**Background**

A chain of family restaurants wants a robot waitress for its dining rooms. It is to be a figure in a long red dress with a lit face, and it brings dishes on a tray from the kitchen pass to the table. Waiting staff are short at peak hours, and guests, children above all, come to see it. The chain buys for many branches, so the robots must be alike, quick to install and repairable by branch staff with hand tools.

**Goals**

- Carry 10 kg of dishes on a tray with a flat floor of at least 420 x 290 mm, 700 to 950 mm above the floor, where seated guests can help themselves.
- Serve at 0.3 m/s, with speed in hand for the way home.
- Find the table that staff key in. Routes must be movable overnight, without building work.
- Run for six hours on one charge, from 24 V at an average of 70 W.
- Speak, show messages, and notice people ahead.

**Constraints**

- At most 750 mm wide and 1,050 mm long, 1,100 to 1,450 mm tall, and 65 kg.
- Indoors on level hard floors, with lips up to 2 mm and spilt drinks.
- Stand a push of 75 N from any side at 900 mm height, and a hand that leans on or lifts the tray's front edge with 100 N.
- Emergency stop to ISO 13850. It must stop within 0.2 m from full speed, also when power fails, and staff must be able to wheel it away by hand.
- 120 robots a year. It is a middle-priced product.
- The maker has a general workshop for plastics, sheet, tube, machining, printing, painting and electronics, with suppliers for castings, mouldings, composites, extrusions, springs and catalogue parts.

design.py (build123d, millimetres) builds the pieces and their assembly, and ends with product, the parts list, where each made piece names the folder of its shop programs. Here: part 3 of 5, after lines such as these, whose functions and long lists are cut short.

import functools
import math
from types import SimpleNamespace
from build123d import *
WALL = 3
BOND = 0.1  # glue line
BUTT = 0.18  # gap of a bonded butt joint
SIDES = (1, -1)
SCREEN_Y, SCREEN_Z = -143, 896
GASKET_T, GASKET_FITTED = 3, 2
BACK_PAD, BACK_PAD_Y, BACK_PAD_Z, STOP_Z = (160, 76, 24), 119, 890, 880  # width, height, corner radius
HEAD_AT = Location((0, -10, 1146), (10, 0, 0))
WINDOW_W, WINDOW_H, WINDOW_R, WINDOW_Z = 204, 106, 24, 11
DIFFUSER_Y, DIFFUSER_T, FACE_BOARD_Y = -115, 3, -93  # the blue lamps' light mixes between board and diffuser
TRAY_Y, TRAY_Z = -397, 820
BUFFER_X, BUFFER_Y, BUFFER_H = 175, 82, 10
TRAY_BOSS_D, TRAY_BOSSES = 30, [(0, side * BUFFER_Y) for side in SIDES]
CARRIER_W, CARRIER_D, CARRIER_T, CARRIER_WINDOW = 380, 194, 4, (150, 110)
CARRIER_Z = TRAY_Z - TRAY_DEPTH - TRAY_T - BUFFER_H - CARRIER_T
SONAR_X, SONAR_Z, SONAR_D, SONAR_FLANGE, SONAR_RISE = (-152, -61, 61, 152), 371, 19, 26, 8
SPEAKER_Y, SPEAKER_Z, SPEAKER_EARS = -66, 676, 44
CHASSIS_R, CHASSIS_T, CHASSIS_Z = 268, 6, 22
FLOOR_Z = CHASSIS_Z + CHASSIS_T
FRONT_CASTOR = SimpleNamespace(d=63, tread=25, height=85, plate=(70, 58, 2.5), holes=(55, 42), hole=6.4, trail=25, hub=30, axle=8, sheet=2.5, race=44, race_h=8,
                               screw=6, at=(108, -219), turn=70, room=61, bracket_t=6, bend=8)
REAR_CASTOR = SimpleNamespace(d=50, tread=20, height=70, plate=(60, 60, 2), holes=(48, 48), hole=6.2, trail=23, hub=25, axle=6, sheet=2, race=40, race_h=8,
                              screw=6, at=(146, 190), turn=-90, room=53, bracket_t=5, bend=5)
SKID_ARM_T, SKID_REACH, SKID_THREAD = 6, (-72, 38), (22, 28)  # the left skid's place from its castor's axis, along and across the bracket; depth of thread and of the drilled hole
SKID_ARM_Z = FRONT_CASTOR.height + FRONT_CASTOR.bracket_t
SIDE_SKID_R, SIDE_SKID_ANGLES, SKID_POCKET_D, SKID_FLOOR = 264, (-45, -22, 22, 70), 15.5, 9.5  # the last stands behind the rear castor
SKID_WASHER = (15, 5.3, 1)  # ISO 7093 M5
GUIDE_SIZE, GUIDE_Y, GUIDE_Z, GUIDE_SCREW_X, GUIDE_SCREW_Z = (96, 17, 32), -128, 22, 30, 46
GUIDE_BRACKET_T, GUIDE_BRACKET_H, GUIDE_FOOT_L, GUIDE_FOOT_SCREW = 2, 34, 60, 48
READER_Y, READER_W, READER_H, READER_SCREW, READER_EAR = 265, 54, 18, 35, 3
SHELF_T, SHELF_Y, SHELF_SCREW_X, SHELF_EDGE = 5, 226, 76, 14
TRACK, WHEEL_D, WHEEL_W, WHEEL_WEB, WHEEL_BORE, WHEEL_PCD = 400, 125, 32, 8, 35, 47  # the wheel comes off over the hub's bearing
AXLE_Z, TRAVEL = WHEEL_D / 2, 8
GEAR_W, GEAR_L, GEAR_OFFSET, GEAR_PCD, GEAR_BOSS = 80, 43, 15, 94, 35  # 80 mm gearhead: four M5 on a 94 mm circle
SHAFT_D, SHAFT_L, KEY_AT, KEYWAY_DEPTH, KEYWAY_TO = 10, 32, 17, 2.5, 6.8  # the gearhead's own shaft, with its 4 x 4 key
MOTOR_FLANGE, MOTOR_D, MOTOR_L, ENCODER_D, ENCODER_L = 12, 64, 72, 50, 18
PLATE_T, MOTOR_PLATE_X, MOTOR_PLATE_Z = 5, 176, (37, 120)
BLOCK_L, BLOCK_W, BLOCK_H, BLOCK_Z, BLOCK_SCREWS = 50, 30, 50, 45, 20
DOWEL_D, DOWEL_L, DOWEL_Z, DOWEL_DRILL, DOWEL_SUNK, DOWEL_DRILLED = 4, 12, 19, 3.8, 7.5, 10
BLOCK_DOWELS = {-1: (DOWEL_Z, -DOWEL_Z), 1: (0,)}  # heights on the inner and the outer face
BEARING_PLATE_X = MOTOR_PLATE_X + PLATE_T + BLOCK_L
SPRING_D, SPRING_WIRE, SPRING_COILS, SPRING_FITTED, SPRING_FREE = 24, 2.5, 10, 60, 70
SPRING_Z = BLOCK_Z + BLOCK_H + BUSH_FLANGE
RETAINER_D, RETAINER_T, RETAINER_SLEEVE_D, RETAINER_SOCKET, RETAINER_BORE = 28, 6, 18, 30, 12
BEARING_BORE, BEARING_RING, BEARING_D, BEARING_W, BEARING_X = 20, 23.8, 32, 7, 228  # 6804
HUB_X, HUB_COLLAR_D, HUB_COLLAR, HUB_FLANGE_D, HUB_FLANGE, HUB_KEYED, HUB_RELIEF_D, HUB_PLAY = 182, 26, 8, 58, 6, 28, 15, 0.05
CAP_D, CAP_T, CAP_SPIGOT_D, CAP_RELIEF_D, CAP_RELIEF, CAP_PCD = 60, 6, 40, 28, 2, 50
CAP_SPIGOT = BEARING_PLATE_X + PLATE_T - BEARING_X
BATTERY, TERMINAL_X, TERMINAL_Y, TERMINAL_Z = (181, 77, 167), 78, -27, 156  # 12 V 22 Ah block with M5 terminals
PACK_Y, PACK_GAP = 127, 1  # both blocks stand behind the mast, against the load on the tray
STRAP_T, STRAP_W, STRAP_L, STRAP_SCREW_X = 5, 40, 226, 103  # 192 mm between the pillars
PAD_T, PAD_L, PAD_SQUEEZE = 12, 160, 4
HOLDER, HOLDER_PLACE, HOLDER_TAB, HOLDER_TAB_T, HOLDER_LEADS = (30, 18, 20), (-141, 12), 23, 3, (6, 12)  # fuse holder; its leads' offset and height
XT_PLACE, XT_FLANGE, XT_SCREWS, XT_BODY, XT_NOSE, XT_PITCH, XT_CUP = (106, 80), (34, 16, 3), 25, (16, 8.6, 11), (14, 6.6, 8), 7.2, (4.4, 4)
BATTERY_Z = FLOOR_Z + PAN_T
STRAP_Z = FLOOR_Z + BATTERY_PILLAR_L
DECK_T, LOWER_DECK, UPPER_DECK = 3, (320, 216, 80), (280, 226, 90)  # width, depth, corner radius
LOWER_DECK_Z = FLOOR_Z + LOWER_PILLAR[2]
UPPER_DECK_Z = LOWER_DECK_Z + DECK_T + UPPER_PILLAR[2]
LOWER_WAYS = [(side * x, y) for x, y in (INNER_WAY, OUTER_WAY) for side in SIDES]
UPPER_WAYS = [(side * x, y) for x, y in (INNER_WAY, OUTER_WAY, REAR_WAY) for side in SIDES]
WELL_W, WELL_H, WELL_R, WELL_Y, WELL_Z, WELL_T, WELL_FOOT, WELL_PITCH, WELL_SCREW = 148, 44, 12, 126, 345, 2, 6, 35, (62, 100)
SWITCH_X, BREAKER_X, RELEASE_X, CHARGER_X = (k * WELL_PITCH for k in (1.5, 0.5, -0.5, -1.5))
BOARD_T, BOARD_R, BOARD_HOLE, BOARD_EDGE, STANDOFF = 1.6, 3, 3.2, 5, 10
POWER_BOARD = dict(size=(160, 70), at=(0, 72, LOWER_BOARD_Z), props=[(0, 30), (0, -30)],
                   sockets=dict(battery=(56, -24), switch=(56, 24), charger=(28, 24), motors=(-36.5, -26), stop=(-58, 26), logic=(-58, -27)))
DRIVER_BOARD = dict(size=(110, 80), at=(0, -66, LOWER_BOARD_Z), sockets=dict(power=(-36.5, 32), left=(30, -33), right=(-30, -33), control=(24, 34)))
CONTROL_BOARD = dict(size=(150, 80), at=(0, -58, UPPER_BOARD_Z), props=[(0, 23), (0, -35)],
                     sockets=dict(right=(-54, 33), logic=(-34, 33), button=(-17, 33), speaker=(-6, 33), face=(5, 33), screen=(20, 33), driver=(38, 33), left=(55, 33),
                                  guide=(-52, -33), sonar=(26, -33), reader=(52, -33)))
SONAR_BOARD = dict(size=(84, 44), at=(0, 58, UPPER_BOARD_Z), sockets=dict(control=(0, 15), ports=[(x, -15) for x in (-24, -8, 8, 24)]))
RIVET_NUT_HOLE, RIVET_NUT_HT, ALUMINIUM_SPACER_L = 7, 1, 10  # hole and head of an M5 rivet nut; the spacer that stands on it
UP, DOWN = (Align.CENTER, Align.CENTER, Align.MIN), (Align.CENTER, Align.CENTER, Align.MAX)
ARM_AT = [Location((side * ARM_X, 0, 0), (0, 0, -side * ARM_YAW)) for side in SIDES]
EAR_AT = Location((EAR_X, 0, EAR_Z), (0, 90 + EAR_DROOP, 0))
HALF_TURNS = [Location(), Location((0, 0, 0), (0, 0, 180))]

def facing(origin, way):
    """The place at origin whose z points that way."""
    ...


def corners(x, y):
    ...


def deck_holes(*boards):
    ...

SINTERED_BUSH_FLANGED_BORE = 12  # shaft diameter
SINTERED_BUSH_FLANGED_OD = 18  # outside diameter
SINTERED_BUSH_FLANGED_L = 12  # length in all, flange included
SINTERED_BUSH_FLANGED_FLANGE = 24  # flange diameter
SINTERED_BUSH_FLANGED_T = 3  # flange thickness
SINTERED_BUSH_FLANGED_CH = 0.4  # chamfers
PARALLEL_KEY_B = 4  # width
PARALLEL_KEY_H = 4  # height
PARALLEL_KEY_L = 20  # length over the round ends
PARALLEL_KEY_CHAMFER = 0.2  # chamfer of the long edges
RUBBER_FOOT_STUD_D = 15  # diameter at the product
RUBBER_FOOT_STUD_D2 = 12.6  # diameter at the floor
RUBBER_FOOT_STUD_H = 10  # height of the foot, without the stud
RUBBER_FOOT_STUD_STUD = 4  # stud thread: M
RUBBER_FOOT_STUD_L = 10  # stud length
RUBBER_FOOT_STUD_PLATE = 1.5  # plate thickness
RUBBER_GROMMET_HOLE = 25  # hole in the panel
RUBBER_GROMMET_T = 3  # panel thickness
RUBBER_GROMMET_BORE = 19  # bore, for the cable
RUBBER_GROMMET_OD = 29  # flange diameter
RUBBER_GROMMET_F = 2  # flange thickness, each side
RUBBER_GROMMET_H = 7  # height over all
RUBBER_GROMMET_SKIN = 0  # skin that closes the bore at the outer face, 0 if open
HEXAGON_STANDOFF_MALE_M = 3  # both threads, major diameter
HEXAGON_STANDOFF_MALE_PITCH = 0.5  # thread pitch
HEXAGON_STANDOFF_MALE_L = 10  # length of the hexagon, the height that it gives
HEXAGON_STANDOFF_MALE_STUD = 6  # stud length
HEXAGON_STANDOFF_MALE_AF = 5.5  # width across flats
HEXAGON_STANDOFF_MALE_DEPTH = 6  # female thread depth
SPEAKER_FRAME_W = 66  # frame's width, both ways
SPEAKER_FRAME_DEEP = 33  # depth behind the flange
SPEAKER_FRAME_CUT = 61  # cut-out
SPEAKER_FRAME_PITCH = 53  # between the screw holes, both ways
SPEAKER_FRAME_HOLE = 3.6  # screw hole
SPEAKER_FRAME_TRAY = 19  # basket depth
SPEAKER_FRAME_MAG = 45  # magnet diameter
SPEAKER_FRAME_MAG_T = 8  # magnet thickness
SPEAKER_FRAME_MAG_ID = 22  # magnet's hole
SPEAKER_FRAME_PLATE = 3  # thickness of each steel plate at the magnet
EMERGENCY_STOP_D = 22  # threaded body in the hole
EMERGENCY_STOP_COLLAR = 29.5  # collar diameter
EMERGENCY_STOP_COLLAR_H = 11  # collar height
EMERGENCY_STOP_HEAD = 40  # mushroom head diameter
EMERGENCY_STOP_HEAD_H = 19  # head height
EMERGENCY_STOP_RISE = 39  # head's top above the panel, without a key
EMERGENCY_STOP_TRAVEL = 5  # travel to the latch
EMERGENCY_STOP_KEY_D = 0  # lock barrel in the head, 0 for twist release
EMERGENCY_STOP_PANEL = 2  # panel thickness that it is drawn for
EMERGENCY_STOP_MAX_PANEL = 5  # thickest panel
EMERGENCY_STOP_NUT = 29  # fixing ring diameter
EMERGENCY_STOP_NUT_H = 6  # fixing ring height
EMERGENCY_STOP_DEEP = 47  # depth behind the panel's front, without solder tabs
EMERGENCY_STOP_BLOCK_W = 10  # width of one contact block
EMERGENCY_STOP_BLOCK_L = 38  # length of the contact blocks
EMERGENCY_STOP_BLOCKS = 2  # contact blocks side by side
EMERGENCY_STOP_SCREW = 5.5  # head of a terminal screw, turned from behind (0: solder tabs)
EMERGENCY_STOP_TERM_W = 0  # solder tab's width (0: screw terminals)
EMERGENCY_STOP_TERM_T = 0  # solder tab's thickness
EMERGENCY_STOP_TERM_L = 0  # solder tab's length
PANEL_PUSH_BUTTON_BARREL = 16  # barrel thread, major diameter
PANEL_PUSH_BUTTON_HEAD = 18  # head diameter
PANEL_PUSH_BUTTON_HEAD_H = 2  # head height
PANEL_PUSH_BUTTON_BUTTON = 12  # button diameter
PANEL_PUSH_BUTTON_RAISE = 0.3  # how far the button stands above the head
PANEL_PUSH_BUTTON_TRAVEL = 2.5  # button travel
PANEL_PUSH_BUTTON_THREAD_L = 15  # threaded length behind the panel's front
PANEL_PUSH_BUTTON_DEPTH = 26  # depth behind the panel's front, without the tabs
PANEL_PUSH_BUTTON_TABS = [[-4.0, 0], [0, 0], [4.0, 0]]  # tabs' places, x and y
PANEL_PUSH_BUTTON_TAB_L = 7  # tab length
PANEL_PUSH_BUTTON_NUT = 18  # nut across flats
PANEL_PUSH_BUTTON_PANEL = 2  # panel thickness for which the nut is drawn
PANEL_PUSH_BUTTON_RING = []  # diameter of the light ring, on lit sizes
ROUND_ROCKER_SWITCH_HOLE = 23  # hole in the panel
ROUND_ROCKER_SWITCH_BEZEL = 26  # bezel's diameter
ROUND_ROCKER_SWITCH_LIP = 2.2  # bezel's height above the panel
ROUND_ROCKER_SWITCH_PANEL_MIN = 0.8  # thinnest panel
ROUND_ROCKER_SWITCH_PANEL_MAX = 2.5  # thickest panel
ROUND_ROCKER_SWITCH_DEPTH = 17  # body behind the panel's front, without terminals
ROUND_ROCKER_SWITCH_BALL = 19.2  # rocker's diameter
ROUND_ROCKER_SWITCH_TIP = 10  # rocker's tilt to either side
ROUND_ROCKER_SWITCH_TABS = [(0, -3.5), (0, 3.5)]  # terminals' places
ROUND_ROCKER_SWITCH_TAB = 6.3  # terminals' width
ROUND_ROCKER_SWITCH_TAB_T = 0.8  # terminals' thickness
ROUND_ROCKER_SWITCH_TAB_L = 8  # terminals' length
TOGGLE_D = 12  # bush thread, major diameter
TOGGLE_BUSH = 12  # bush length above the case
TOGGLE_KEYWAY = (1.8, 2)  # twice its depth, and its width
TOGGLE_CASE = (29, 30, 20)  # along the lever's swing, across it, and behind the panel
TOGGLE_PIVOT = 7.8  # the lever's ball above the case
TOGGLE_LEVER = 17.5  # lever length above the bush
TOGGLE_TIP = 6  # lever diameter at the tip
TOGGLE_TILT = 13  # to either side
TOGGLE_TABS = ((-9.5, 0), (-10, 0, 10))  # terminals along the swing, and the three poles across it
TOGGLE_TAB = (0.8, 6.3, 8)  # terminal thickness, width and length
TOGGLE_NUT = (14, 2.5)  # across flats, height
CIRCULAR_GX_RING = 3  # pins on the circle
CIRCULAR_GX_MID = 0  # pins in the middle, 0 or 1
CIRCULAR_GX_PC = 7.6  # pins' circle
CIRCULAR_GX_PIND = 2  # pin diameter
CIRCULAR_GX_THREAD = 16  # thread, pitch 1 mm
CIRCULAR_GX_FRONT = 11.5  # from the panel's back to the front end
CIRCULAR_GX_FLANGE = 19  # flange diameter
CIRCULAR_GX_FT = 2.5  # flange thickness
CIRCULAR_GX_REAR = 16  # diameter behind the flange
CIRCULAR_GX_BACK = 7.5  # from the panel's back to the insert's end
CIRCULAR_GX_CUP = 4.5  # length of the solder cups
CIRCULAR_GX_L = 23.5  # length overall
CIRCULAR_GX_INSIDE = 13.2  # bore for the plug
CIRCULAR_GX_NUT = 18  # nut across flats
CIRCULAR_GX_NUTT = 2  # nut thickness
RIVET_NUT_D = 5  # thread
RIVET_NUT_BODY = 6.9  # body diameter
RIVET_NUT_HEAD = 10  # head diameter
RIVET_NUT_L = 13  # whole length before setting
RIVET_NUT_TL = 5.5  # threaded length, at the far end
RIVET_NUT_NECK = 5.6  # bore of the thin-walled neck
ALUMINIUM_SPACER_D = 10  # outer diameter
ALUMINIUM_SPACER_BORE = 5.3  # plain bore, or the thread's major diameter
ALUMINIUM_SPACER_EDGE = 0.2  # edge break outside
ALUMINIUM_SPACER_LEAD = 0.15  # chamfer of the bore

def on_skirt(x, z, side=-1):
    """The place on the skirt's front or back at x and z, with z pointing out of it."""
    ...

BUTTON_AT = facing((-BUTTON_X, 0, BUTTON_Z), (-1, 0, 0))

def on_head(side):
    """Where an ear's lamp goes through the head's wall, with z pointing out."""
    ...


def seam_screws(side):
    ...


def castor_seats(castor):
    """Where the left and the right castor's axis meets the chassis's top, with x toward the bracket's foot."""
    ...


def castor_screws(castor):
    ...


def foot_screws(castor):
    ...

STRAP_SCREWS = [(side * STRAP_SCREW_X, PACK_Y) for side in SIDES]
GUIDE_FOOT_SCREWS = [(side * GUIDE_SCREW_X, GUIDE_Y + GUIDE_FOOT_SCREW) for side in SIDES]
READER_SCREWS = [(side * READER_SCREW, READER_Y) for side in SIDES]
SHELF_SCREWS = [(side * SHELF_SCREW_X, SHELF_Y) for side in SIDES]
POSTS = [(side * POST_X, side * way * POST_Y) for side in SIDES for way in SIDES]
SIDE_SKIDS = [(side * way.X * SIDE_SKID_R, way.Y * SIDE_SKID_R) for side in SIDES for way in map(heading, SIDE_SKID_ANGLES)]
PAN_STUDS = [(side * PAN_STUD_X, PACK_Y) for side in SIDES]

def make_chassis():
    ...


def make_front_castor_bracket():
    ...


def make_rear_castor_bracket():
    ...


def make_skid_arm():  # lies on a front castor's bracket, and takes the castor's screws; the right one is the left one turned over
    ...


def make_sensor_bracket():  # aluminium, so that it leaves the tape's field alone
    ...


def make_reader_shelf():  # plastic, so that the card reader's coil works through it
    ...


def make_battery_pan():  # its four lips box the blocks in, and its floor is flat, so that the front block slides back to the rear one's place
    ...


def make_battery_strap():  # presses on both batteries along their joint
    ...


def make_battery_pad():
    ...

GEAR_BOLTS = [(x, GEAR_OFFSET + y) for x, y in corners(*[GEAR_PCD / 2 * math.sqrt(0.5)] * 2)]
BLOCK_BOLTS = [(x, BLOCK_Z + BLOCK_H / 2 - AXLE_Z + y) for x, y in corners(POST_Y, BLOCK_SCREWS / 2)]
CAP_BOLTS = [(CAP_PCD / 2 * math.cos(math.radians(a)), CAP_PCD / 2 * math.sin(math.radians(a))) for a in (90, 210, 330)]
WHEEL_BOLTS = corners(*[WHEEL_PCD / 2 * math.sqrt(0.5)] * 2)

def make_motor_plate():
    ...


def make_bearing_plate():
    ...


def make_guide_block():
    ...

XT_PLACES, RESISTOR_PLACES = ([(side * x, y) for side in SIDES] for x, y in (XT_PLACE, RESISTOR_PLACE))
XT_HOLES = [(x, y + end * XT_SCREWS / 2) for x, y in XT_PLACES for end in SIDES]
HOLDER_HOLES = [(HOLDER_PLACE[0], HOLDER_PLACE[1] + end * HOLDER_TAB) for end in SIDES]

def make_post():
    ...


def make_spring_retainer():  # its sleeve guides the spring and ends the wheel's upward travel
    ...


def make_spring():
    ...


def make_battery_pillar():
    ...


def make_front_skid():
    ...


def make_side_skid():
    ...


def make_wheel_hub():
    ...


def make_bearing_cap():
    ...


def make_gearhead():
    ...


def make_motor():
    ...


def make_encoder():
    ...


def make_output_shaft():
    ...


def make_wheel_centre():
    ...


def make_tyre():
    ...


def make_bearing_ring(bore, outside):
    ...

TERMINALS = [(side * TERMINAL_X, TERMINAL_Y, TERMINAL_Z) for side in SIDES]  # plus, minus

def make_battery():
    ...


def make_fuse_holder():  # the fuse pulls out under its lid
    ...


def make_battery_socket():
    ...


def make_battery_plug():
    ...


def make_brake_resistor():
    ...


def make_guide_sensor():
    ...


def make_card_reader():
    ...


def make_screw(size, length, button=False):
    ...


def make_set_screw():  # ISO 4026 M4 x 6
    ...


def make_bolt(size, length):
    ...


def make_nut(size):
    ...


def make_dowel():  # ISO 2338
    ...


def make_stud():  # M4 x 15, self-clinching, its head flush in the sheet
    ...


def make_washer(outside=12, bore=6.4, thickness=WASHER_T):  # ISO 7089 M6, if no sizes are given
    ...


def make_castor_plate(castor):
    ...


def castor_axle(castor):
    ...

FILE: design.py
def make_castor_fork(castor):
    top, axle, t = -castor.plate[2] - castor.race_h, castor_axle(castor).position, castor.sheet
    with BuildPart() as fork:
        with BuildSketch(Plane.YZ):  # bent sheet: a crown and two legs
            with Locations((0, top - castor.height)):
                RectangleRounded(castor.hub + 2 * t, 2 * castor.height, 2.5 * t)
                RectangleRounded(castor.hub, 2 * (castor.height - t), 1.5 * t, mode=Mode.SUBTRACT)
        extrude(amount=2 * castor.d, both=True)
        with BuildSketch(Plane.XZ):  # outline from the side
            with Locations((axle.X, axle.Z)):
                Circle(1.3 * castor.axle)
            with Locations((0, top - castor.race_h / 2)):
                Rectangle(castor.race, castor.race_h)
            make_hull()
        extrude(amount=castor.d, both=True, mode=Mode.INTERSECT)
        with Locations((0, 0, top)):
            Cone(castor.race / 2, 0.46 * castor.race, 0.5 * castor.race_h, align=UP)  # lower ball race
            Cylinder(castor.axle / 2 + 1.1, 3 * castor.race_h, mode=Mode.SUBTRACT)
        with Locations(castor_axle(castor)):
            Cylinder(castor.axle / 2, castor.hub + 2 * t + 1.6 * castor.axle)
        for side in SIDES:  # bolt head and nut
            with BuildSketch(Plane((axle.X, side * (castor.hub / 2 + t), axle.Z), (1, 0, 0), (0, side, 0))):
                RegularPolygon(0.8 * castor.axle, 6, major_radius=False)
            extrude(amount=0.65 * castor.axle)
    return fork.part


def make_castor_wheel(castor):
    with BuildPart() as wheel:
        with Locations(castor_axle(castor)):
            Cylinder(castor.d / 2, castor.tread)
            fillet(wheel.edges().filter_by(GeomType.CIRCLE), 0.16 * castor.tread)
            with Locations(*((0, 0, side * castor.tread / 2) for side in SIDES)):
                Cylinder(0.38 * castor.d, 0.06 * castor.tread, mode=Mode.SUBTRACT)  # the rim lies in from the tread
                Cylinder(0.33 * castor.d, 0.6 * castor.tread, mode=Mode.SUBTRACT)
            Cylinder(0.9 * castor.axle + 2, castor.hub - 0.4)
            Cylinder(castor.axle / 2 + 0.1, 2 * castor.hub, mode=Mode.SUBTRACT)
    return wheel.part


def make_sintered_bush_flanged_bush():
    with BuildPart() as bush:
        with Locations((0, 0, SINTERED_BUSH_FLANGED_T - SINTERED_BUSH_FLANGED_L)):
            Cylinder(SINTERED_BUSH_FLANGED_OD / 2, SINTERED_BUSH_FLANGED_L, align=(Align.CENTER, Align.CENTER, Align.MIN))
        Cylinder(SINTERED_BUSH_FLANGED_FLANGE / 2, SINTERED_BUSH_FLANGED_T, align=(Align.CENTER, Align.CENTER, Align.MIN))
        Cylinder(SINTERED_BUSH_FLANGED_BORE / 2, 3 * SINTERED_BUSH_FLANGED_L, mode=Mode.SUBTRACT)
        rims = bush.edges().filter_by(GeomType.CIRCLE).group_by(Axis.Z)
        chamfer(rims[0] + rims[-1], SINTERED_BUSH_FLANGED_CH)
    return bush.part


def make_parallel_key_key():
    with BuildPart() as key:
        with BuildSketch():
            SlotOverall(PARALLEL_KEY_L, PARALLEL_KEY_B)
        extrude(amount=PARALLEL_KEY_H)
        chamfer(key.faces().sort_by(Axis.Z)[0].edges() + key.faces().sort_by(Axis.Z)[-1].edges(), PARALLEL_KEY_CHAMFER)
    return key.part


def make_rubber_foot_stud_stud():
    with BuildPart() as stud:
        with Locations((0, 0, RUBBER_FOOT_STUD_L / 2)):
            Cylinder(RUBBER_FOOT_STUD_STUD / 2, RUBBER_FOOT_STUD_L)
        chamfer(stud.edges().group_by(Axis.Z)[-1], RUBBER_FOOT_STUD_STUD * 0.1)
        with Locations((0, 0, -RUBBER_FOOT_STUD_PLATE / 2)):
            Cylinder(RUBBER_FOOT_STUD_D / 2 - 1, RUBBER_FOOT_STUD_PLATE)
    return stud.part


def make_rubber_foot_stud_foot():
    with BuildPart() as foot:
        with Locations((0, 0, -RUBBER_FOOT_STUD_H / 2)):
            Cone(RUBBER_FOOT_STUD_D2 / 2, RUBBER_FOOT_STUD_D / 2, RUBBER_FOOT_STUD_H)
        fillet(foot.edges().group_by(Axis.Z)[0], 0.06 * RUBBER_FOOT_STUD_D)
        with Locations((0, 0, -RUBBER_FOOT_STUD_PLATE / 2)):
            Cylinder(RUBBER_FOOT_STUD_D / 2 - 1, RUBBER_FOOT_STUD_PLATE, mode=Mode.SUBTRACT)  # rubber reaches round the plate's edge
    return foot.part


def make_rubber_grommet_grommet():
    with BuildPart() as grommet:
        with Locations((0, 0, RUBBER_GROMMET_F / 2), (0, 0, -RUBBER_GROMMET_T - RUBBER_GROMMET_F / 2)):
            Cylinder(RUBBER_GROMMET_OD / 2, RUBBER_GROMMET_F)
        fillet(grommet.edges(), 0.4 * RUBBER_GROMMET_F)
        with Locations((0, 0, -RUBBER_GROMMET_T / 2)):
            Cylinder(RUBBER_GROMMET_HOLE / 2, RUBBER_GROMMET_T)  # the groove that the panel sits in
        with Locations((0, 0, RUBBER_GROMMET_F - RUBBER_GROMMET_SKIN)):
            Cylinder(RUBBER_GROMMET_BORE / 2, RUBBER_GROMMET_H - RUBBER_GROMMET_SKIN, align=(Align.CENTER, Align.CENTER, Align.MAX), mode=Mode.SUBTRACT)
        rims = grommet.edges().filter_by(GeomType.CIRCLE).filter_by(lambda e: abs(e.radius - RUBBER_GROMMET_BORE / 2) < 0.01).sort_by(Axis.Z)
        fillet(rims[:1] if RUBBER_GROMMET_SKIN else rims, 0.2 * RUBBER_GROMMET_F)
    return grommet.part


def make_hexagon_standoff_male_standoff():
    up, down = (Align.CENTER, Align.CENTER, Align.MIN), (Align.CENTER, Align.CENTER, Align.MAX)
    with BuildPart() as standoff:
        Cylinder(0.59 * HEXAGON_STANDOFF_MALE_AF, HEXAGON_STANDOFF_MALE_L, align=up)
        chamfer(standoff.edges().filter_by(GeomType.CIRCLE), 0.08 * HEXAGON_STANDOFF_MALE_AF)  # turned ends, which cut the hexagon's corners
        with BuildSketch():
            RegularPolygon(HEXAGON_STANDOFF_MALE_AF / 2, 6, major_radius=False, rotation=30)
        extrude(amount=HEXAGON_STANDOFF_MALE_L, mode=Mode.INTERSECT)
        with Locations((0, 0, HEXAGON_STANDOFF_MALE_L)):
            Cylinder(HEXAGON_STANDOFF_MALE_M / 2, HEXAGON_STANDOFF_MALE_DEPTH, align=down, mode=Mode.SUBTRACT)  # female thread, at its major diameter
        Cylinder(HEXAGON_STANDOFF_MALE_M / 2 - 0.65 * HEXAGON_STANDOFF_MALE_PITCH, 1.5 * HEXAGON_STANDOFF_MALE_PITCH, align=down)  # undercut
        with Locations((0, 0, -1.5 * HEXAGON_STANDOFF_MALE_PITCH)):
            Cylinder(HEXAGON_STANDOFF_MALE_M / 2, HEXAGON_STANDOFF_MALE_STUD - 1.5 * HEXAGON_STANDOFF_MALE_PITCH, align=down)  # stud
        chamfer(standoff.edges().group_by(Axis.Z)[0], 0.6 * HEXAGON_STANDOFF_MALE_PITCH)
    return standoff.part

def make_speaker_frame_frame():
    a, b = SPEAKER_FRAME_CUT / 2 - 1.5, min(SPEAKER_FRAME_MAG / 2 + 3, SPEAKER_FRAME_CUT / 2 - 2)
    with BuildPart() as frame:
        with BuildSketch(Plane.XZ):  # 0.8 mm sheet, pressed to a bowl
            with BuildLine():
                Polyline((0, -SPEAKER_FRAME_TRAY), (b, -SPEAKER_FRAME_TRAY), (a + 0.9, 0), (a + 0.9, 0.8), (a, 0.8), (b - 0.9, -SPEAKER_FRAME_TRAY + 0.8), (0, -SPEAKER_FRAME_TRAY + 0.8), close=True)
            make_face()
        revolve(axis=Axis.Z)
        with PolarLocations((a + b) / 2, 4):
            with Locations((0, 0, -SPEAKER_FRAME_TRAY * 0.48)):
                Box(12, SPEAKER_FRAME_CUT * 0.42, SPEAKER_FRAME_TRAY * 0.5, mode=Mode.SUBTRACT)  # windows behind the cone
        with BuildSketch():
            with BuildSketch(mode=Mode.PRIVATE) as rounds:
                Circle(SPEAKER_FRAME_W / 2)
                with GridLocations(SPEAKER_FRAME_PITCH, SPEAKER_FRAME_PITCH, 2, 2):
                    Circle(SPEAKER_FRAME_HOLE)
            make_hull(rounds.sketch.edges())
            Circle(a, mode=Mode.SUBTRACT)
            with GridLocations(SPEAKER_FRAME_PITCH, SPEAKER_FRAME_PITCH, 2, 2):
                Circle(SPEAKER_FRAME_HOLE / 2, mode=Mode.SUBTRACT)
        extrude(amount=0.8)
        with Locations((0, 0, -SPEAKER_FRAME_TRAY), (0, 0, -SPEAKER_FRAME_TRAY - SPEAKER_FRAME_PLATE - SPEAKER_FRAME_MAG_T)):
            Cylinder(SPEAKER_FRAME_MAG / 2 - 1, SPEAKER_FRAME_PLATE, align=(Align.CENTER, Align.CENTER, Align.MAX))
        with Locations((0, 0, -SPEAKER_FRAME_TRAY)):
            Cylinder(SPEAKER_FRAME_MAG_ID / 2 - 2, SPEAKER_FRAME_DEEP - SPEAKER_FRAME_TRAY, align=(Align.CENTER, Align.CENTER, Align.MAX))  # the pole
    return frame.part


def make_speaker_frame_magnet():
    with BuildPart() as magnet:
        with Locations((0, 0, -SPEAKER_FRAME_TRAY - SPEAKER_FRAME_PLATE)):
            Cylinder(SPEAKER_FRAME_MAG / 2, SPEAKER_FRAME_MAG_T, align=(Align.CENTER, Align.CENTER, Align.MAX))
            Cylinder(SPEAKER_FRAME_MAG_ID / 2, SPEAKER_FRAME_MAG_T, align=(Align.CENTER, Align.CENTER, Align.MAX), mode=Mode.SUBTRACT)
        chamfer(magnet.edges().filter_by(GeomType.CIRCLE), 0.5)
    return magnet.part


def make_speaker_frame_cone():
    a, c, low, roll = SPEAKER_FRAME_CUT / 2 - 1.5, SPEAKER_FRAME_MAG_ID / 2 - 1.4, -SPEAKER_FRAME_TRAY + 2.5, 0.08 * SPEAKER_FRAME_W
    with BuildPart() as cone:
        with BuildSketch(Plane.XZ):  # edge, half-round roll, cone and dust cap: one curve drawn twice, 0.4 mm apart
            with BuildLine():
                for z in (0.8, 1.2):
                    Line((a + 1.5, z), (a - 0.5, z))
                    ThreePointArc((a - 0.5, z), (a - 0.5 - roll / 2, z + 0.35 * roll), (a - 0.5 - roll, z))
                    Line((a - 0.5 - roll, z), (c, low + z))
                    ThreePointArc((c, low + z), (c / 2, low + z + 0.26 * c), (0, low + z + 0.35 * c))
                Line((a + 1.5, 0.8), (a + 1.5, 1.2))
                Line((0, low + 0.35 * c + 0.8), (0, low + 0.35 * c + 1.2))
            make_face()
        revolve(axis=Axis.Z)
        with BuildSketch(Plane.XY.offset(0.8)):  # the card ring that holds the edge down
            Circle(SPEAKER_FRAME_W / 2 - 0.5)
            Circle(a + 0.5, mode=Mode.SUBTRACT)
            with GridLocations(SPEAKER_FRAME_PITCH, SPEAKER_FRAME_PITCH, 2, 2):
                Circle(SPEAKER_FRAME_HOLE, mode=Mode.SUBTRACT)
        extrude(amount=1.2)
    return cone.part


def make_speaker_frame_terminals():
    inner = SPEAKER_FRAME_MAG / 2 - 0.9
    long = min(SPEAKER_FRAME_CUT / 2 - 0.8, SPEAKER_FRAME_MAG / 2 + 8) - inner  # so that the tags pass the cut-out
    with BuildPart() as terminals:
        with Locations((0, -inner, -SPEAKER_FRAME_TRAY)):
            Box(10, 2.8, 1, align=(Align.CENTER, Align.MAX, Align.MAX))  # fibre board under the bowl's floor
        with Locations((-3, -inner, -SPEAKER_FRAME_TRAY - 1), (3, -inner, -SPEAKER_FRAME_TRAY - 1)):
            Box(2.4, long, 0.5, align=(Align.CENTER, Align.MAX, Align.MAX))
    return terminals.part


def make_emergency_stop_body():
    with BuildPart() as body:
        Cylinder(EMERGENCY_STOP_COLLAR / 2, EMERGENCY_STOP_COLLAR_H, align=(Align.CENTER, Align.CENTER, Align.MIN))
        fillet(body.edges().group_by(Axis.Z)[-1], 1.2)
        Cylinder(EMERGENCY_STOP_D / 2, EMERGENCY_STOP_MAX_PANEL + EMERGENCY_STOP_NUT_H + 2, rotation=(180, 0, 0), align=(Align.CENTER, Align.CENTER, Align.MIN))
        with Locations((0, 0, EMERGENCY_STOP_COLLAR_H)):
            Cylinder(0.41 * EMERGENCY_STOP_D + 0.15, 2 * EMERGENCY_STOP_TRAVEL + 2, mode=Mode.SUBTRACT)  # the head's stem slides here
    return body.part


def make_emergency_stop_head():
    with BuildPart() as head:
        with Locations((0, 0, EMERGENCY_STOP_RISE - EMERGENCY_STOP_HEAD_H / 2)):
            Cylinder(EMERGENCY_STOP_HEAD / 2, EMERGENCY_STOP_HEAD_H)
        fillet(head.edges().group_by(Axis.Z)[-1], 0.5 * EMERGENCY_STOP_HEAD_H)
        fillet(head.edges().group_by(Axis.Z)[0], 1.5)
        with Locations((0, 0, EMERGENCY_STOP_COLLAR_H - 0.8)):
            Cylinder(0.41 * EMERGENCY_STOP_D, EMERGENCY_STOP_RISE - EMERGENCY_STOP_COLLAR_H - 2, align=(Align.CENTER, Align.CENTER, Align.MIN))
        if EMERGENCY_STOP_KEY_D:
            with Locations((0, 0, EMERGENCY_STOP_RISE - 1)):
                Cylinder(EMERGENCY_STOP_KEY_D / 2, 5, align=(Align.CENTER, Align.CENTER, Align.MIN))
            with Locations((0, 0, EMERGENCY_STOP_RISE + 4)):
                Box(2, 0.55 * EMERGENCY_STOP_KEY_D, 6, mode=Mode.SUBTRACT)  # keyway
        else:
            with BuildSketch(Plane.XY.offset(EMERGENCY_STOP_RISE)):  # arrows that show the way to turn
                for a in (0, 120, 240):
                    SlotArc(CenterArc((0, 0), 0.19 * EMERGENCY_STOP_HEAD, a, 60), 0.035 * EMERGENCY_STOP_HEAD)
                    with Locations(Location((0.19 * EMERGENCY_STOP_HEAD * math.cos(math.radians(a)), 0.19 * EMERGENCY_STOP_HEAD * math.sin(math.radians(a)), 0), (0, 0, a + 30))):
                        RegularPolygon(0.07 * EMERGENCY_STOP_HEAD, 3)
            extrude(amount=-0.7, mode=Mode.SUBTRACT)
    return head.part


def make_emergency_stop_nut():
    with BuildPart() as nut:
        with Locations((0, 0, -EMERGENCY_STOP_PANEL - EMERGENCY_STOP_NUT_H / 2)):
            Cylinder(EMERGENCY_STOP_NUT / 2, EMERGENCY_STOP_NUT_H)
            with PolarLocations(EMERGENCY_STOP_NUT / 2, 12):
                Cylinder(0.05 * EMERGENCY_STOP_NUT, EMERGENCY_STOP_NUT_H, mode=Mode.SUBTRACT)
            Cylinder(EMERGENCY_STOP_D / 2, EMERGENCY_STOP_NUT_H, mode=Mode.SUBTRACT)
    return nut.part


def make_emergency_stop_contacts():
    top = -EMERGENCY_STOP_MAX_PANEL - EMERGENCY_STOP_NUT_H - 2
    with BuildPart() as contacts:
        with Locations((0, 0, top - 3)):
            Box(EMERGENCY_STOP_COLLAR, EMERGENCY_STOP_COLLAR, 6)  # coupling on the body's end
        fillet(contacts.edges().filter_by(Axis.Z), 2)
        with Locations((0, 0, (top - 6 - EMERGENCY_STOP_DEEP) / 2)):
            with GridLocations(EMERGENCY_STOP_BLOCK_W, 0, EMERGENCY_STOP_BLOCKS, 1):
                Box(EMERGENCY_STOP_BLOCK_W - 0.3, EMERGENCY_STOP_BLOCK_L, EMERGENCY_STOP_DEEP + top - 6)
        if EMERGENCY_STOP_SCREW:
            with GridLocations(EMERGENCY_STOP_BLOCK_W, EMERGENCY_STOP_BLOCK_L, EMERGENCY_STOP_BLOCKS, 2):
                with Locations((0, 0, 8 - EMERGENCY_STOP_DEEP)):
                    Box(4.5, 12, 4.5, mode=Mode.SUBTRACT)  # the wire goes in at the block's end
            with GridLocations(EMERGENCY_STOP_BLOCK_W, EMERGENCY_STOP_BLOCK_L - 10, EMERGENCY_STOP_BLOCKS, 2):
                with Locations((0, 0, -EMERGENCY_STOP_DEEP)):
                    Cylinder(EMERGENCY_STOP_SCREW / 2 + 0.5, 6, mode=Mode.SUBTRACT)
                with Locations((0, 0, 2.2 - EMERGENCY_STOP_DEEP)):
                    Cylinder(EMERGENCY_STOP_SCREW / 2, 2.4)  # terminal screw, sunk
                with Locations((0, 0, 1 - EMERGENCY_STOP_DEEP)):
                    Box(EMERGENCY_STOP_SCREW, 1, 1.6, mode=Mode.SUBTRACT)
        else:
            with Locations((0, 0, -EMERGENCY_STOP_DEEP - EMERGENCY_STOP_TERM_L / 2)):
                with GridLocations(EMERGENCY_STOP_BLOCK_W, EMERGENCY_STOP_BLOCK_L - 1.6 * EMERGENCY_STOP_TERM_W, EMERGENCY_STOP_BLOCKS, 2):
                    Box(EMERGENCY_STOP_TERM_W, EMERGENCY_STOP_TERM_T, EMERGENCY_STOP_TERM_L)
    return contacts.part


def make_panel_push_button_body():
    with BuildPart() as body:
        with Locations((0, 0, PANEL_PUSH_BUTTON_HEAD_H / 2)):
            Cylinder(PANEL_PUSH_BUTTON_HEAD / 2, PANEL_PUSH_BUTTON_HEAD_H)
        chamfer(body.edges().sort_by(Axis.Z)[-1], 0.8)
        with Locations((0, 0, -PANEL_PUSH_BUTTON_THREAD_L / 2)):
            Cylinder(PANEL_PUSH_BUTTON_BARREL / 2, PANEL_PUSH_BUTTON_THREAD_L)
        with Locations((0, 0, -PANEL_PUSH_BUTTON_DEPTH / 2)):
            Cylinder(PANEL_PUSH_BUTTON_BARREL / 2 - 1, PANEL_PUSH_BUTTON_DEPTH)  # plastic switch block
        with Locations(*[(x, y, -PANEL_PUSH_BUTTON_DEPTH - PANEL_PUSH_BUTTON_TAB_L / 2) for x, y in PANEL_PUSH_BUTTON_TABS]):
            Box(0.5, 2.2 if PANEL_PUSH_BUTTON_BARREL < 14 else 2.8, PANEL_PUSH_BUTTON_TAB_L)
        with Locations(*[Location((x, y, -PANEL_PUSH_BUTTON_DEPTH - PANEL_PUSH_BUTTON_TAB_L + 2), (0, 90, 0)) for x, y in PANEL_PUSH_BUTTON_TABS]):
            Cylinder(0.6, 1, mode=Mode.SUBTRACT)
        for ring in PANEL_PUSH_BUTTON_RING:  # light ring round the button
            with Locations((0, 0, PANEL_PUSH_BUTTON_HEAD_H)):
                Cylinder(ring / 2, 0.5, mode=Mode.SUBTRACT)
        with Locations((0, 0, PANEL_PUSH_BUTTON_HEAD_H - 2.6 - PANEL_PUSH_BUTTON_TRAVEL)):
            Cylinder(PANEL_PUSH_BUTTON_BUTTON / 2 + 0.1, 9, align=(Align.CENTER, Align.CENTER, Align.MIN), mode=Mode.SUBTRACT)
    return body.part


def make_panel_push_button_button():
    with BuildPart() as button:
        with Locations((0, 0, PANEL_PUSH_BUTTON_HEAD_H - 2.5)):
            Cylinder(PANEL_PUSH_BUTTON_BUTTON / 2, 2.5 + PANEL_PUSH_BUTTON_RAISE, align=(Align.CENTER, Align.CENTER, Align.MIN))
        fillet(button.edges().sort_by(Axis.Z)[-1], 0.25)
    return button.part


def make_panel_push_button_nut():
    with BuildPart() as nut:
        with BuildSketch(Plane.XY.offset(-PANEL_PUSH_BUTTON_PANEL)):
            RegularPolygon(PANEL_PUSH_BUTTON_NUT / 2, 6, major_radius=False)
            Circle(PANEL_PUSH_BUTTON_BARREL / 2 + 0.04, mode=Mode.SUBTRACT)
        extrude(amount=-3)
    return nut.part


def make_round_rocker_switch_body():
    r, down = ROUND_ROCKER_SWITCH_HOLE / 2 - 0.15, (Align.CENTER, Align.CENTER, Align.MAX)
    with BuildPart() as body:
        Cylinder(ROUND_ROCKER_SWITCH_BEZEL / 2, ROUND_ROCKER_SWITCH_LIP, align=(Align.CENTER, Align.CENTER, Align.MIN))
        fillet(body.edges().group_by(Axis.Z)[-1], ROUND_ROCKER_SWITCH_LIP / 2)
        Cylinder(r, ROUND_ROCKER_SWITCH_DEPTH, align=down)
        with BuildSketch(Plane.XZ):
            for s in (-1, 1):
                with BuildLine():
                    Polyline((s * (r - 1), -ROUND_ROCKER_SWITCH_PANEL_MIN), (s * (r + 0.15), -ROUND_ROCKER_SWITCH_PANEL_MIN), (s * (r + 0.9), -ROUND_ROCKER_SWITCH_PANEL_MAX - 0.4), (s * (r - 0.2), -ROUND_ROCKER_SWITCH_DEPTH + 1), (s * (r - 1), -ROUND_ROCKER_SWITCH_DEPTH + 1), close=True)
                make_face()
        extrude(amount=2.5, both=True)  # sprung wings: their slope grips the hole's back edge at any panel thickness
        Sphere(ROUND_ROCKER_SWITCH_BALL / 2 + 0.2, mode=Mode.SUBTRACT)  # the seat that the rocker tips in
        with Locations(*[(x, y, 0.5 - ROUND_ROCKER_SWITCH_DEPTH) for x, y in ROUND_ROCKER_SWITCH_TABS]):
            Box(ROUND_ROCKER_SWITCH_TAB, ROUND_ROCKER_SWITCH_TAB_T, ROUND_ROCKER_SWITCH_TAB_L + 0.5, align=down)
        with Locations(*[Location((x, y, 3 - ROUND_ROCKER_SWITCH_DEPTH - ROUND_ROCKER_SWITCH_TAB_L), (90, 0, 0)) for x, y in ROUND_ROCKER_SWITCH_TABS]):
            Cylinder(ROUND_ROCKER_SWITCH_TAB / 6, 2, mode=Mode.SUBTRACT)
    return body.part


def make_round_rocker_switch_rocker():
    r, up = ROUND_ROCKER_SWITCH_BALL / 2, ROUND_ROCKER_SWITCH_LIP - 0.2
    with BuildPart() as rocker:
        with Locations(Location((0, 0, 0), (ROUND_ROCKER_SWITCH_TIP, 0, 0))):
            Sphere(r)  # a ball cut to a rocker, so that it tips in its seat without a gap
            with Locations((0, 0, -r / 2)):
                Box(2 * r, 2 * r, r, align=(Align.CENTER, Align.CENTER, Align.MAX), mode=Mode.SUBTRACT)
            for side, align in ((1, Align.MIN), (-1, Align.MAX)):
                with Locations(Location((0, 0, up), (side * ROUND_ROCKER_SWITCH_TIP, 0, 0))):
                    Box(3 * r, 3 * r, 2 * r, align=(Align.CENTER, align, Align.MIN), mode=Mode.SUBTRACT)
            with Locations(Location((0, 0, up), (ROUND_ROCKER_SWITCH_TIP, 0, 0))):
                with Locations((0, r / 2, 0)):
                    Box(r / 12, r / 3, 0.4, mode=Mode.SUBTRACT)  # I
            with Locations(Location((0, 0, up), (-ROUND_ROCKER_SWITCH_TIP, 0, 0))):
                with Locations((0, -r / 2, 0)):
                    Torus(r / 6, r / 24, mode=Mode.SUBTRACT)  # O
    return rocker.part


def make_toggle_body():
    with BuildPart() as body:
        Box(*TOGGLE_CASE, align=DOWN)
        chamfer(body.edges().group_by(Axis.Z)[0], 1)
        Cylinder(TOGGLE_D / 2, TOGGLE_BUSH, align=UP)
        chamfer(body.edges().group_by(Axis.Z)[-1], 0.8)
        with Locations((TOGGLE_D / 2, 0, 0)):
            Box(*TOGGLE_KEYWAY, TOGGLE_BUSH, align=UP, mode=Mode.SUBTRACT)
        with Locations((0, 0, TOGGLE_PIVOT - 0.4 * TOGGLE_D)):
            Cylinder(0.36 * TOGGLE_D + 0.05, TOGGLE_BUSH, align=UP, mode=Mode.SUBTRACT)
        with Locations(*((x, y, -TOGGLE_CASE[2]) for x in TOGGLE_TABS[0] for y in TOGGLE_TABS[1])):
            Box(*TOGGLE_TAB, align=DOWN)
    return body.part


def make_toggle_lever():
    length = TOGGLE_BUSH - TOGGLE_PIVOT + TOGGLE_LEVER - TOGGLE_TIP / 2
    with BuildPart() as lever:
        with Locations(Location((0, 0, TOGGLE_PIVOT), (0, TOGGLE_TILT, 0))):
            Sphere(0.36 * TOGGLE_D)  # turns in the bush
            Cone(0.17 * TOGGLE_D, TOGGLE_TIP / 2, length, align=UP)
            with Locations((0, 0, length)):
                Sphere(TOGGLE_TIP / 2)
    return lever.part


def make_toggle_nut():
    with BuildPart() as nut:
        with BuildSketch():
            RegularPolygon(TOGGLE_NUT[0] / 2, 6, major_radius=False)
            Circle(TOGGLE_D / 2, mode=Mode.SUBTRACT)
        extrude(amount=TOGGLE_NUT[1])
    return nut.part


def make_circular_gx_shell():
    with BuildPart() as shell:
        with BuildSketch(Plane.XY.offset(-CIRCULAR_GX_BACK)):
            Circle(CIRCULAR_GX_REAR / 2)
        extrude(amount=CIRCULAR_GX_BACK)
        with BuildSketch(Plane.XY.offset(-CIRCULAR_GX_FT)):
            Circle(CIRCULAR_GX_FLANGE / 2)
        extrude(amount=CIRCULAR_GX_FT)
        with BuildSketch():
            Circle(CIRCULAR_GX_THREAD / 2)
        extrude(amount=CIRCULAR_GX_FRONT)
        chamfer(shell.faces().sort_by(Axis.Z)[-1].edges(), 0.4)
        Cylinder(CIRCULAR_GX_INSIDE / 2, 3 * CIRCULAR_GX_L, mode=Mode.SUBTRACT)
        with Locations((0, CIRCULAR_GX_INSIDE / 2, 0)):  # the slot for the plug's key
            Box(2.2, 1.2, CIRCULAR_GX_FRONT + 1, align=(Align.CENTER, Align.CENTER, Align.MIN), mode=Mode.SUBTRACT)
    return shell.part


def make_circular_gx_insert():
    with BuildPart() as insert:
        with Locations((0, 0, -CIRCULAR_GX_BACK)):
            Cylinder(CIRCULAR_GX_INSIDE / 2 - 0.03, CIRCULAR_GX_BACK + 1, align=(Align.CENTER, Align.CENTER, Align.MIN))
        with PolarLocations(CIRCULAR_GX_PC / 2, CIRCULAR_GX_RING, start_angle=90 + 180 / CIRCULAR_GX_RING):
            Cylinder(CIRCULAR_GX_PIND / 2 + 0.03, 3 * CIRCULAR_GX_L, mode=Mode.SUBTRACT)
        if CIRCULAR_GX_MID:
            Cylinder(CIRCULAR_GX_PIND / 2 + 0.03, 3 * CIRCULAR_GX_L, mode=Mode.SUBTRACT)
    return insert.part


def make_circular_gx_pins():
    with BuildPart() as pins:
        with BuildSketch(Plane.XY.offset(-CIRCULAR_GX_BACK - CIRCULAR_GX_CUP)) as ends:
            with PolarLocations(CIRCULAR_GX_PC / 2, CIRCULAR_GX_RING, start_angle=90 + 180 / CIRCULAR_GX_RING):
                Circle(CIRCULAR_GX_PIND / 2)
            if CIRCULAR_GX_MID:
                Circle(CIRCULAR_GX_PIND / 2)
        extrude(amount=CIRCULAR_GX_L - 2)
        chamfer(pins.faces().group_by(Axis.Z)[-1].edges(), 0.2 * CIRCULAR_GX_PIND)
        with BuildSketch(Plane.XY.offset(-CIRCULAR_GX_BACK - CIRCULAR_GX_CUP)):  # hollow ends for the solder
            with PolarLocations(CIRCULAR_GX_PC / 2, CIRCULAR_GX_RING, start_angle=90 + 180 / CIRCULAR_GX_RING):
                Circle(0.32 * CIRCULAR_GX_PIND)
            if CIRCULAR_GX_MID:
                Circle(0.32 * CIRCULAR_GX_PIND)
        extrude(amount=CIRCULAR_GX_CUP - 0.5, mode=Mode.SUBTRACT)
    return pins.part


def make_circular_gx_nut():
    with BuildPart() as nut:
        with BuildSketch(Plane.XY.offset(2)):
            RegularPolygon(CIRCULAR_GX_NUT / 2, 6, major_radius=False)
            Circle(CIRCULAR_GX_THREAD / 2 + 0.04, mode=Mode.SUBTRACT)
        extrude(amount=CIRCULAR_GX_NUTT)
    return nut.part


def make_rivet_nut_nut():
    with BuildPart() as nut:
        Cylinder(RIVET_NUT_HEAD / 2, RIVET_NUT_HT, align=(Align.CENTER, Align.CENTER, Align.MIN))
        Cylinder(RIVET_NUT_BODY / 2, RIVET_NUT_L - RIVET_NUT_HT, align=(Align.CENTER, Align.CENTER, Align.MAX))
        chamfer(nut.faces().sort_by(Axis.Z)[0].edges(), 0.4)
        with Locations((0, 0, (RIVET_NUT_HT - RIVET_NUT_L) / 2 - 0.3)):
            with PolarLocations(RIVET_NUT_BODY / 2, 24):  # straight knurl
                Box(0.3, 0.06 * RIVET_NUT_BODY, RIVET_NUT_L - RIVET_NUT_HT - 0.6, mode=Mode.SUBTRACT)
        Cylinder(RIVET_NUT_D / 2, 3 * RIVET_NUT_L, mode=Mode.SUBTRACT)
        with Locations((0, 0, RIVET_NUT_HT - RIVET_NUT_L + RIVET_NUT_TL)):  # the neck that folds
            Cylinder(RIVET_NUT_NECK / 2, RIVET_NUT_L, align=(Align.CENTER, Align.CENTER, Align.MIN), mode=Mode.SUBTRACT)
    return nut.part


def make_aluminium_spacer_sleeve():
    with BuildPart() as sleeve:
        Cylinder(ALUMINIUM_SPACER_D / 2, ALUMINIUM_SPACER_L, align=(Align.CENTER, Align.CENTER, Align.MIN))
        chamfer(sleeve.edges().filter_by(GeomType.CIRCLE), ALUMINIUM_SPACER_EDGE)
        Cylinder(ALUMINIUM_SPACER_BORE / 2, ALUMINIUM_SPACER_L, align=(Align.CENTER, Align.CENTER, Align.MIN), mode=Mode.SUBTRACT)
        chamfer(sleeve.edges().filter_by(GeomType.CIRCLE).sort_by(SortBy.RADIUS)[:2], ALUMINIUM_SPACER_LEAD)
    return sleeve.part


# Places

def at(x=0, y=0, z=0, turn=0):
    return Location((x, y, z), (0, 0, turn))


def under(x=0, y=0, z=0):
    return Location((x, y, z), (180, 0, 0))


def forward(x, y, z):
    return Location((x, y, z), (90, 0, 0))


def backward(x, y, z):
    return Location((x, y, z), (-90, 0, 180))


def on_axle(x, *places):
    """On both wheel units, left then right, x from the robot's middle; z points outward and y up."""
    return [turn * at(x, 0, AXLE_Z) * Plane.YZ.location * place for turn in HALF_TURNS for place in places or [at()]]


def on_arms(*places):
    return [arm * place for arm in ARM_AT for place in places or [at()]]


def copies(piece, places):
    return [place * piece for place in places]


def castor_plates(castor):
    return [seat * at(z=castor.height - FLOOR_Z) for seat in castor_seats(castor)]


def castor_forks(castor):
    """They trail behind their axes."""
    return [at(*plate.position, -90) for plate in castor_plates(castor)]


def on_castors(castor, flip, z):
    return [plate * flip(x, y, z) for plate in castor_plates(castor) for x, y in castor_screws(castor)]


SKID_ARMS = [seat * at(z=SKID_ARM_Z - FLOOR_Z) * face for seat, face in zip(castor_seats(FRONT_CASTOR), (at(), under(z=SKID_ARM_T)))]
FRONT_SKIDS = [at(*tuple((arm * at(*SKID_REACH)).position)[:2], SKID_ARM_Z) for arm in SKID_ARMS]
BATTERIES = [at(0, PACK_Y, BATTERY_Z) * turn * at(y=-(BATTERY[1] + PACK_GAP) / 2) for turn in HALF_TURNS]  # front and rear block, terminals away from the strap
# The front block's leads leave forward, so that it passes between the pillars, and the rear block's sideways
POLES = [battery * at(x, y, z, math.copysign(turn, x)) for battery, turn in zip(BATTERIES, (0, 90)) for x, y, z in TERMINALS]
DECK_TOP = LOWER_DECK_Z + DECK_T
HOLDER_AT = at(*HOLDER_PLACE, DECK_TOP, 90)
XT_SOCKETS = [at(x, y, DECK_TOP, 90) for x, y in XT_PLACES]  # of the front and the rear block
XT_PLUGS = [socket * at(z=-XT_BODY[2]) for socket in XT_SOCKETS]
RESISTORS = [at(x, y, DECK_TOP) for x, y in RESISTOR_PLACES]
BLOCKS = [at(x, y, BLOCK_Z + BLOCK_H / 2, 0 if x > 0 else 180) for x, y in POSTS]
DOWELS = [block * facing((face * (BLOCK_L / 2 - DOWEL_SUNK), 0, z), (face, 0, 0)) for block in BLOCKS for face, heights in BLOCK_DOWELS.items() for z in heights]
SEAM_SCREWS = lambda: seam_screws(1) + seam_screws(-1)
SONARS = lambda: [on_skirt(x, SONAR_Z) for x in SONAR_X]
EARS = [HEAD_AT * turn * EAR_AT for turn in HALF_TURNS]
EAR_LAMPS = [HEAD_AT * on_head(side) * at(z=-WALL - 1 - 2 * BOND) for side in SIDES]
SCREEN_AT, SPEAKER_AT, STOP_AT = forward(0, SCREEN_Y - GASKET_FITTED, SCREEN_Z), forward(0, SPEAKER_Y, SPEAKER_Z), backward(0, BACK_PAD_Y, STOP_Z)
SWITCH_AT, BREAKER_AT, CHARGER_AT = backward(SWITCH_X, WELL_Y, WELL_Z), backward(BREAKER_X, WELL_Y, WELL_Z), backward(CHARGER_X, WELL_Y - WELL_T, WELL_Z)
RELEASE_AT = backward(RELEASE_X, WELL_Y - WELL_T, WELL_Z) * at(turn=90)  # lever up to run, down to wheel the robot by hand
RETURN_AT = ARM_AT[1] * BUTTON_AT
FACE_BOARD_AT = HEAD_AT * forward(0, FACE_BOARD_Y + BOARD_T, WINDOW_Z)
HEAD_BACK_AT = HEAD_AT * at(y=BUTT)
BOSSES = [at(x, TRAY_Y + y, CARRIER_Z + CARRIER_T) for x, y in TRAY_BOSSES]
BUFFERS = [under(x, TRAY_Y + y, CARRIER_Z + CARRIER_T) for x, y in corners(BUFFER_X, BUFFER_Y)]
BOARD_SEATS = [at(x, y, board["at"][2]) for board in (POWER_BOARD, DRIVER_BOARD, CONTROL_BOARD, SONAR_BOARD) for x, y in deck_holes(board)]
GROMMETS = [at(x, y, z + DECK_T) for ways, z in ((LOWER_WAYS, LOWER_DECK_Z), (UPPER_WAYS, UPPER_DECK_Z)) for x, y in ways]


if __name__ == "__main__":
    assembly = Compound(children=[
        at(z=CHASSIS_Z) * make_chassis(),  # Chassis-1
        *copies(make_front_castor_bracket(), castor_seats(FRONT_CASTOR)),  # Front castor bracket
        *copies(make_castor_plate(FRONT_CASTOR), castor_plates(FRONT_CASTOR)),  # Front castor plate
        *copies(make_castor_fork(FRONT_CASTOR), castor_forks(FRONT_CASTOR)),  # Front castor fork
        *copies(make_castor_wheel(FRONT_CASTOR), castor_forks(FRONT_CASTOR)),  # Front castor wheel
        *copies(make_screw(6, 16, True), on_castors(FRONT_CASTOR, under, -FRONT_CASTOR.plate[2])),  # Front castor screw
        *copies(make_skid_arm(), SKID_ARMS),  # Skid arm
        *copies(make_front_skid(), FRONT_SKIDS),  # Front skid
        *copies(make_screw(8, 25, True), [place * at(z=SKID_ARM_T) for place in FRONT_SKIDS]),  # Front skid screw
        *copies(make_side_skid(), [at(x, y, CHASSIS_Z) for x, y in SIDE_SKIDS]),  # Side skid
        *copies(make_washer(*SKID_WASHER), [under(x, y, CHASSIS_Z - SKID_FLOOR) for x, y in SIDE_SKIDS]),  # Side skid washer
        *copies(make_screw(5, 16, True), [under(x, y, CHASSIS_Z - SKID_FLOOR - SKID_WASHER[2]) for x, y in SIDE_SKIDS]),  # Side skid screw
        *copies(make_rear_castor_bracket(), castor_seats(REAR_CASTOR)),  # Rear castor bracket
        *copies(make_castor_plate(REAR_CASTOR), castor_plates(REAR_CASTOR)),  # Rear castor plate
        *copies(make_castor_fork(REAR_CASTOR), castor_forks(REAR_CASTOR)),  # Rear castor fork
        *copies(make_castor_wheel(REAR_CASTOR), castor_forks(REAR_CASTOR)),  # Rear castor wheel
        *copies(make_screw(6, 16, True), on_castors(REAR_CASTOR, under, -REAR_CASTOR.plate[2])),  # Rear castor screw
        *copies(make_nut(6), on_castors(REAR_CASTOR, at, REAR_CASTOR.bracket_t)),  # Rear castor nut
        *copies(make_screw(8, 12, True), [seat * at(x, y, castor.bracket_t) for castor in (FRONT_CASTOR, REAR_CASTOR) for seat in castor_seats(castor) for x, y in foot_screws(castor)]),  # Castor bracket screw
        at(0, GUIDE_Y, FLOOR_Z, 90) * make_sensor_bracket(),  # Sensor bracket-1
        at(0, GUIDE_Y, GUIDE_Z, 180) * make_guide_sensor(),  # Guide sensor-1
        *copies(make_screw(4, 10, True), [backward(side * GUIDE_SCREW_X, GUIDE_Y + GUIDE_BRACKET_T, GUIDE_SCREW_Z) for side in SIDES]),  # Sensor screw
        *copies(make_screw(4, 8, True), [at(x, y, FLOOR_Z + GUIDE_BRACKET_T) for x, y in GUIDE_FOOT_SCREWS]),  # Bracket screw
        at(z=FLOOR_Z) * make_reader_shelf(),  # Reader shelf-1
        *copies(make_screw(4, 12, True), [at(x, y, FLOOR_Z + SHELF_T) for x, y in SHELF_SCREWS]),  # Shelf screw
        at(0, READER_Y, FLOOR_Z + SHELF_T) * make_card_reader(),  # Card reader-1
        *copies(make_screw(4, 16, True), [at(x, y, FLOOR_Z + SHELF_T + READER_EAR) for x, y in READER_SCREWS]),  # Reader screw
        *copies(make_nut(4), [under(x, y, FLOOR_Z) for x, y in READER_SCREWS]),  # Reader nut
        *copies(make_post(), [at(x, y, FLOOR_Z) for x, y in POSTS]),  # Suspension post
        *copies(make_bolt(8, 16), [under(x, y, CHASSIS_Z) for x, y in POSTS]),  # Post bolt
        *copies(make_spring(), [at(x, y, SPRING_Z) for x, y in POSTS]),  # Suspension spring
        *copies(make_spring_retainer(), [at(x, y, SPRING_Z + TRAVEL) for x, y in POSTS]),  # Spring retainer
        *copies(make_screw(6, 40), [at(x, y, SPRING_Z + SPRING_FITTED + RETAINER_T) for x, y in POSTS]),  # Retainer screw
        *copies(make_gearhead(), on_axle(MOTOR_PLATE_X)),  # Gearhead

        *copies(make_motor(), on_axle(MOTOR_PLATE_X)),  # Drive motor
        *copies(make_encoder(), on_axle(MOTOR_PLATE_X)),  # Motor encoder
        *copies(make_output_shaft(), on_axle(MOTOR_PLATE_X)),  # Output shaft
        *copies(make_motor_plate(), on_axle(MOTOR_PLATE_X)),  # Motor plate
        *copies(make_screw(5, 60), on_axle(MOTOR_PLATE_X - GEAR_L - MOTOR_FLANGE, *(under(x, y) for x, y in GEAR_BOLTS))),  # Gearhead screw
        *copies(make_parallel_key_key(), on_axle(MOTOR_PLATE_X, Location((SHAFT_D / 2 - KEYWAY_DEPTH, 0, KEY_AT), (0, 90, 0)))),  # Shaft key
        *copies(make_wheel_hub(), on_axle(HUB_X)),  # Wheel hub
        *copies(make_set_screw(), on_axle(HUB_X, Location((SHAFT_D / 2 - KEYWAY_DEPTH + PARALLEL_KEY_H + 6, 0, HUB_COLLAR / 2), (0, 90, 0)))),  # Hub set screw
        *copies(make_wheel_centre(), on_axle(TRACK / 2)),  # Wheel centre
        *copies(make_tyre(), on_axle(TRACK / 2)),  # Tyre
        *copies(make_screw(5, 16), on_axle((TRACK + WHEEL_WEB) / 2, *(at(x, y) for x, y in WHEEL_BOLTS))),  # Wheel screw
        *copies(make_guide_block(), BLOCKS),  # Guide block
        *copies(make_sintered_bush_flanged_bush(), [block * end * at(z=BLOCK_H / 2) for block in BLOCKS for end in (at(), under())]),  # Guide bush
        *copies(make_dowel(), DOWELS),  # Block dowel
        *copies(make_screw(6, 16), on_axle(MOTOR_PLATE_X, *(under(x, y) for x, y in BLOCK_BOLTS))),  # Inner block screw
        *copies(make_bearing_plate(), on_axle(BEARING_PLATE_X)),  # Bearing plate
        *copies(make_screw(6, 16), on_axle(BEARING_PLATE_X + PLATE_T, *(at(x, y) for x, y in BLOCK_BOLTS))),  # Outer block screw
        *copies(make_bearing_ring(BEARING_BORE, BEARING_RING), on_axle(BEARING_X)),  # Bearing inner ring
        *copies(make_bearing_ring(BEARING_RING + 0.2, BEARING_D), on_axle(BEARING_X)),  # Bearing outer ring
        *copies(make_bearing_cap(), on_axle(BEARING_X)),  # Bearing cap
        *copies(make_screw(4, 10, True), on_axle(BEARING_X + CAP_SPIGOT + CAP_T, *(at(x, y) for x, y in CAP_BOLTS))),  # Cap screw
        at(0, PACK_Y, FLOOR_Z) * make_battery_pan(),  # Battery pan-1
        *copies(make_stud(), [under(x, y, BATTERY_Z) for x, y in PAN_STUDS]),  # Pan stud
        *copies(make_nut(4), [under(x, y, CHASSIS_Z) for x, y in PAN_STUDS]),  # Pan nut
        *copies(make_battery_pillar(), [at(x, y, FLOOR_Z) for x, y in STRAP_SCREWS]),  # Battery pillar
        *copies(make_screw(6, 16, True), [under(x, y, CHASSIS_Z) for x, y in STRAP_SCREWS]),  # Battery pillar screw
        *copies(make_battery(), BATTERIES),  # Battery
        at(0, PACK_Y, STRAP_Z - PAD_T) * make_battery_pad(),  # Battery pad-1
        at(0, PACK_Y, STRAP_Z) * make_battery_strap(),  # Battery strap-1
        *copies(make_screw(6, 16, True), [at(x, y, STRAP_Z + STRAP_T) for x, y in STRAP_SCREWS]),  # Strap screw
        HOLDER_AT * make_fuse_holder(),  # Battery fuse holder-1
        *copies(make_screw(4, 8, True), [at(x, y, DECK_TOP + HOLDER_TAB_T) for x, y in HOLDER_HOLES]),  # Fuse holder screw
        *copies(make_battery_socket(), XT_SOCKETS),  # Battery socket
        *copies(make_screw(3, 8, True), [at(x, y, DECK_TOP + XT_FLANGE[2]) for x, y in XT_HOLES]),  # Battery socket screw
        *copies(make_battery_plug(), XT_PLUGS),  # Battery plug
        *copies(make_brake_resistor(), RESISTORS),  # Brake resistor
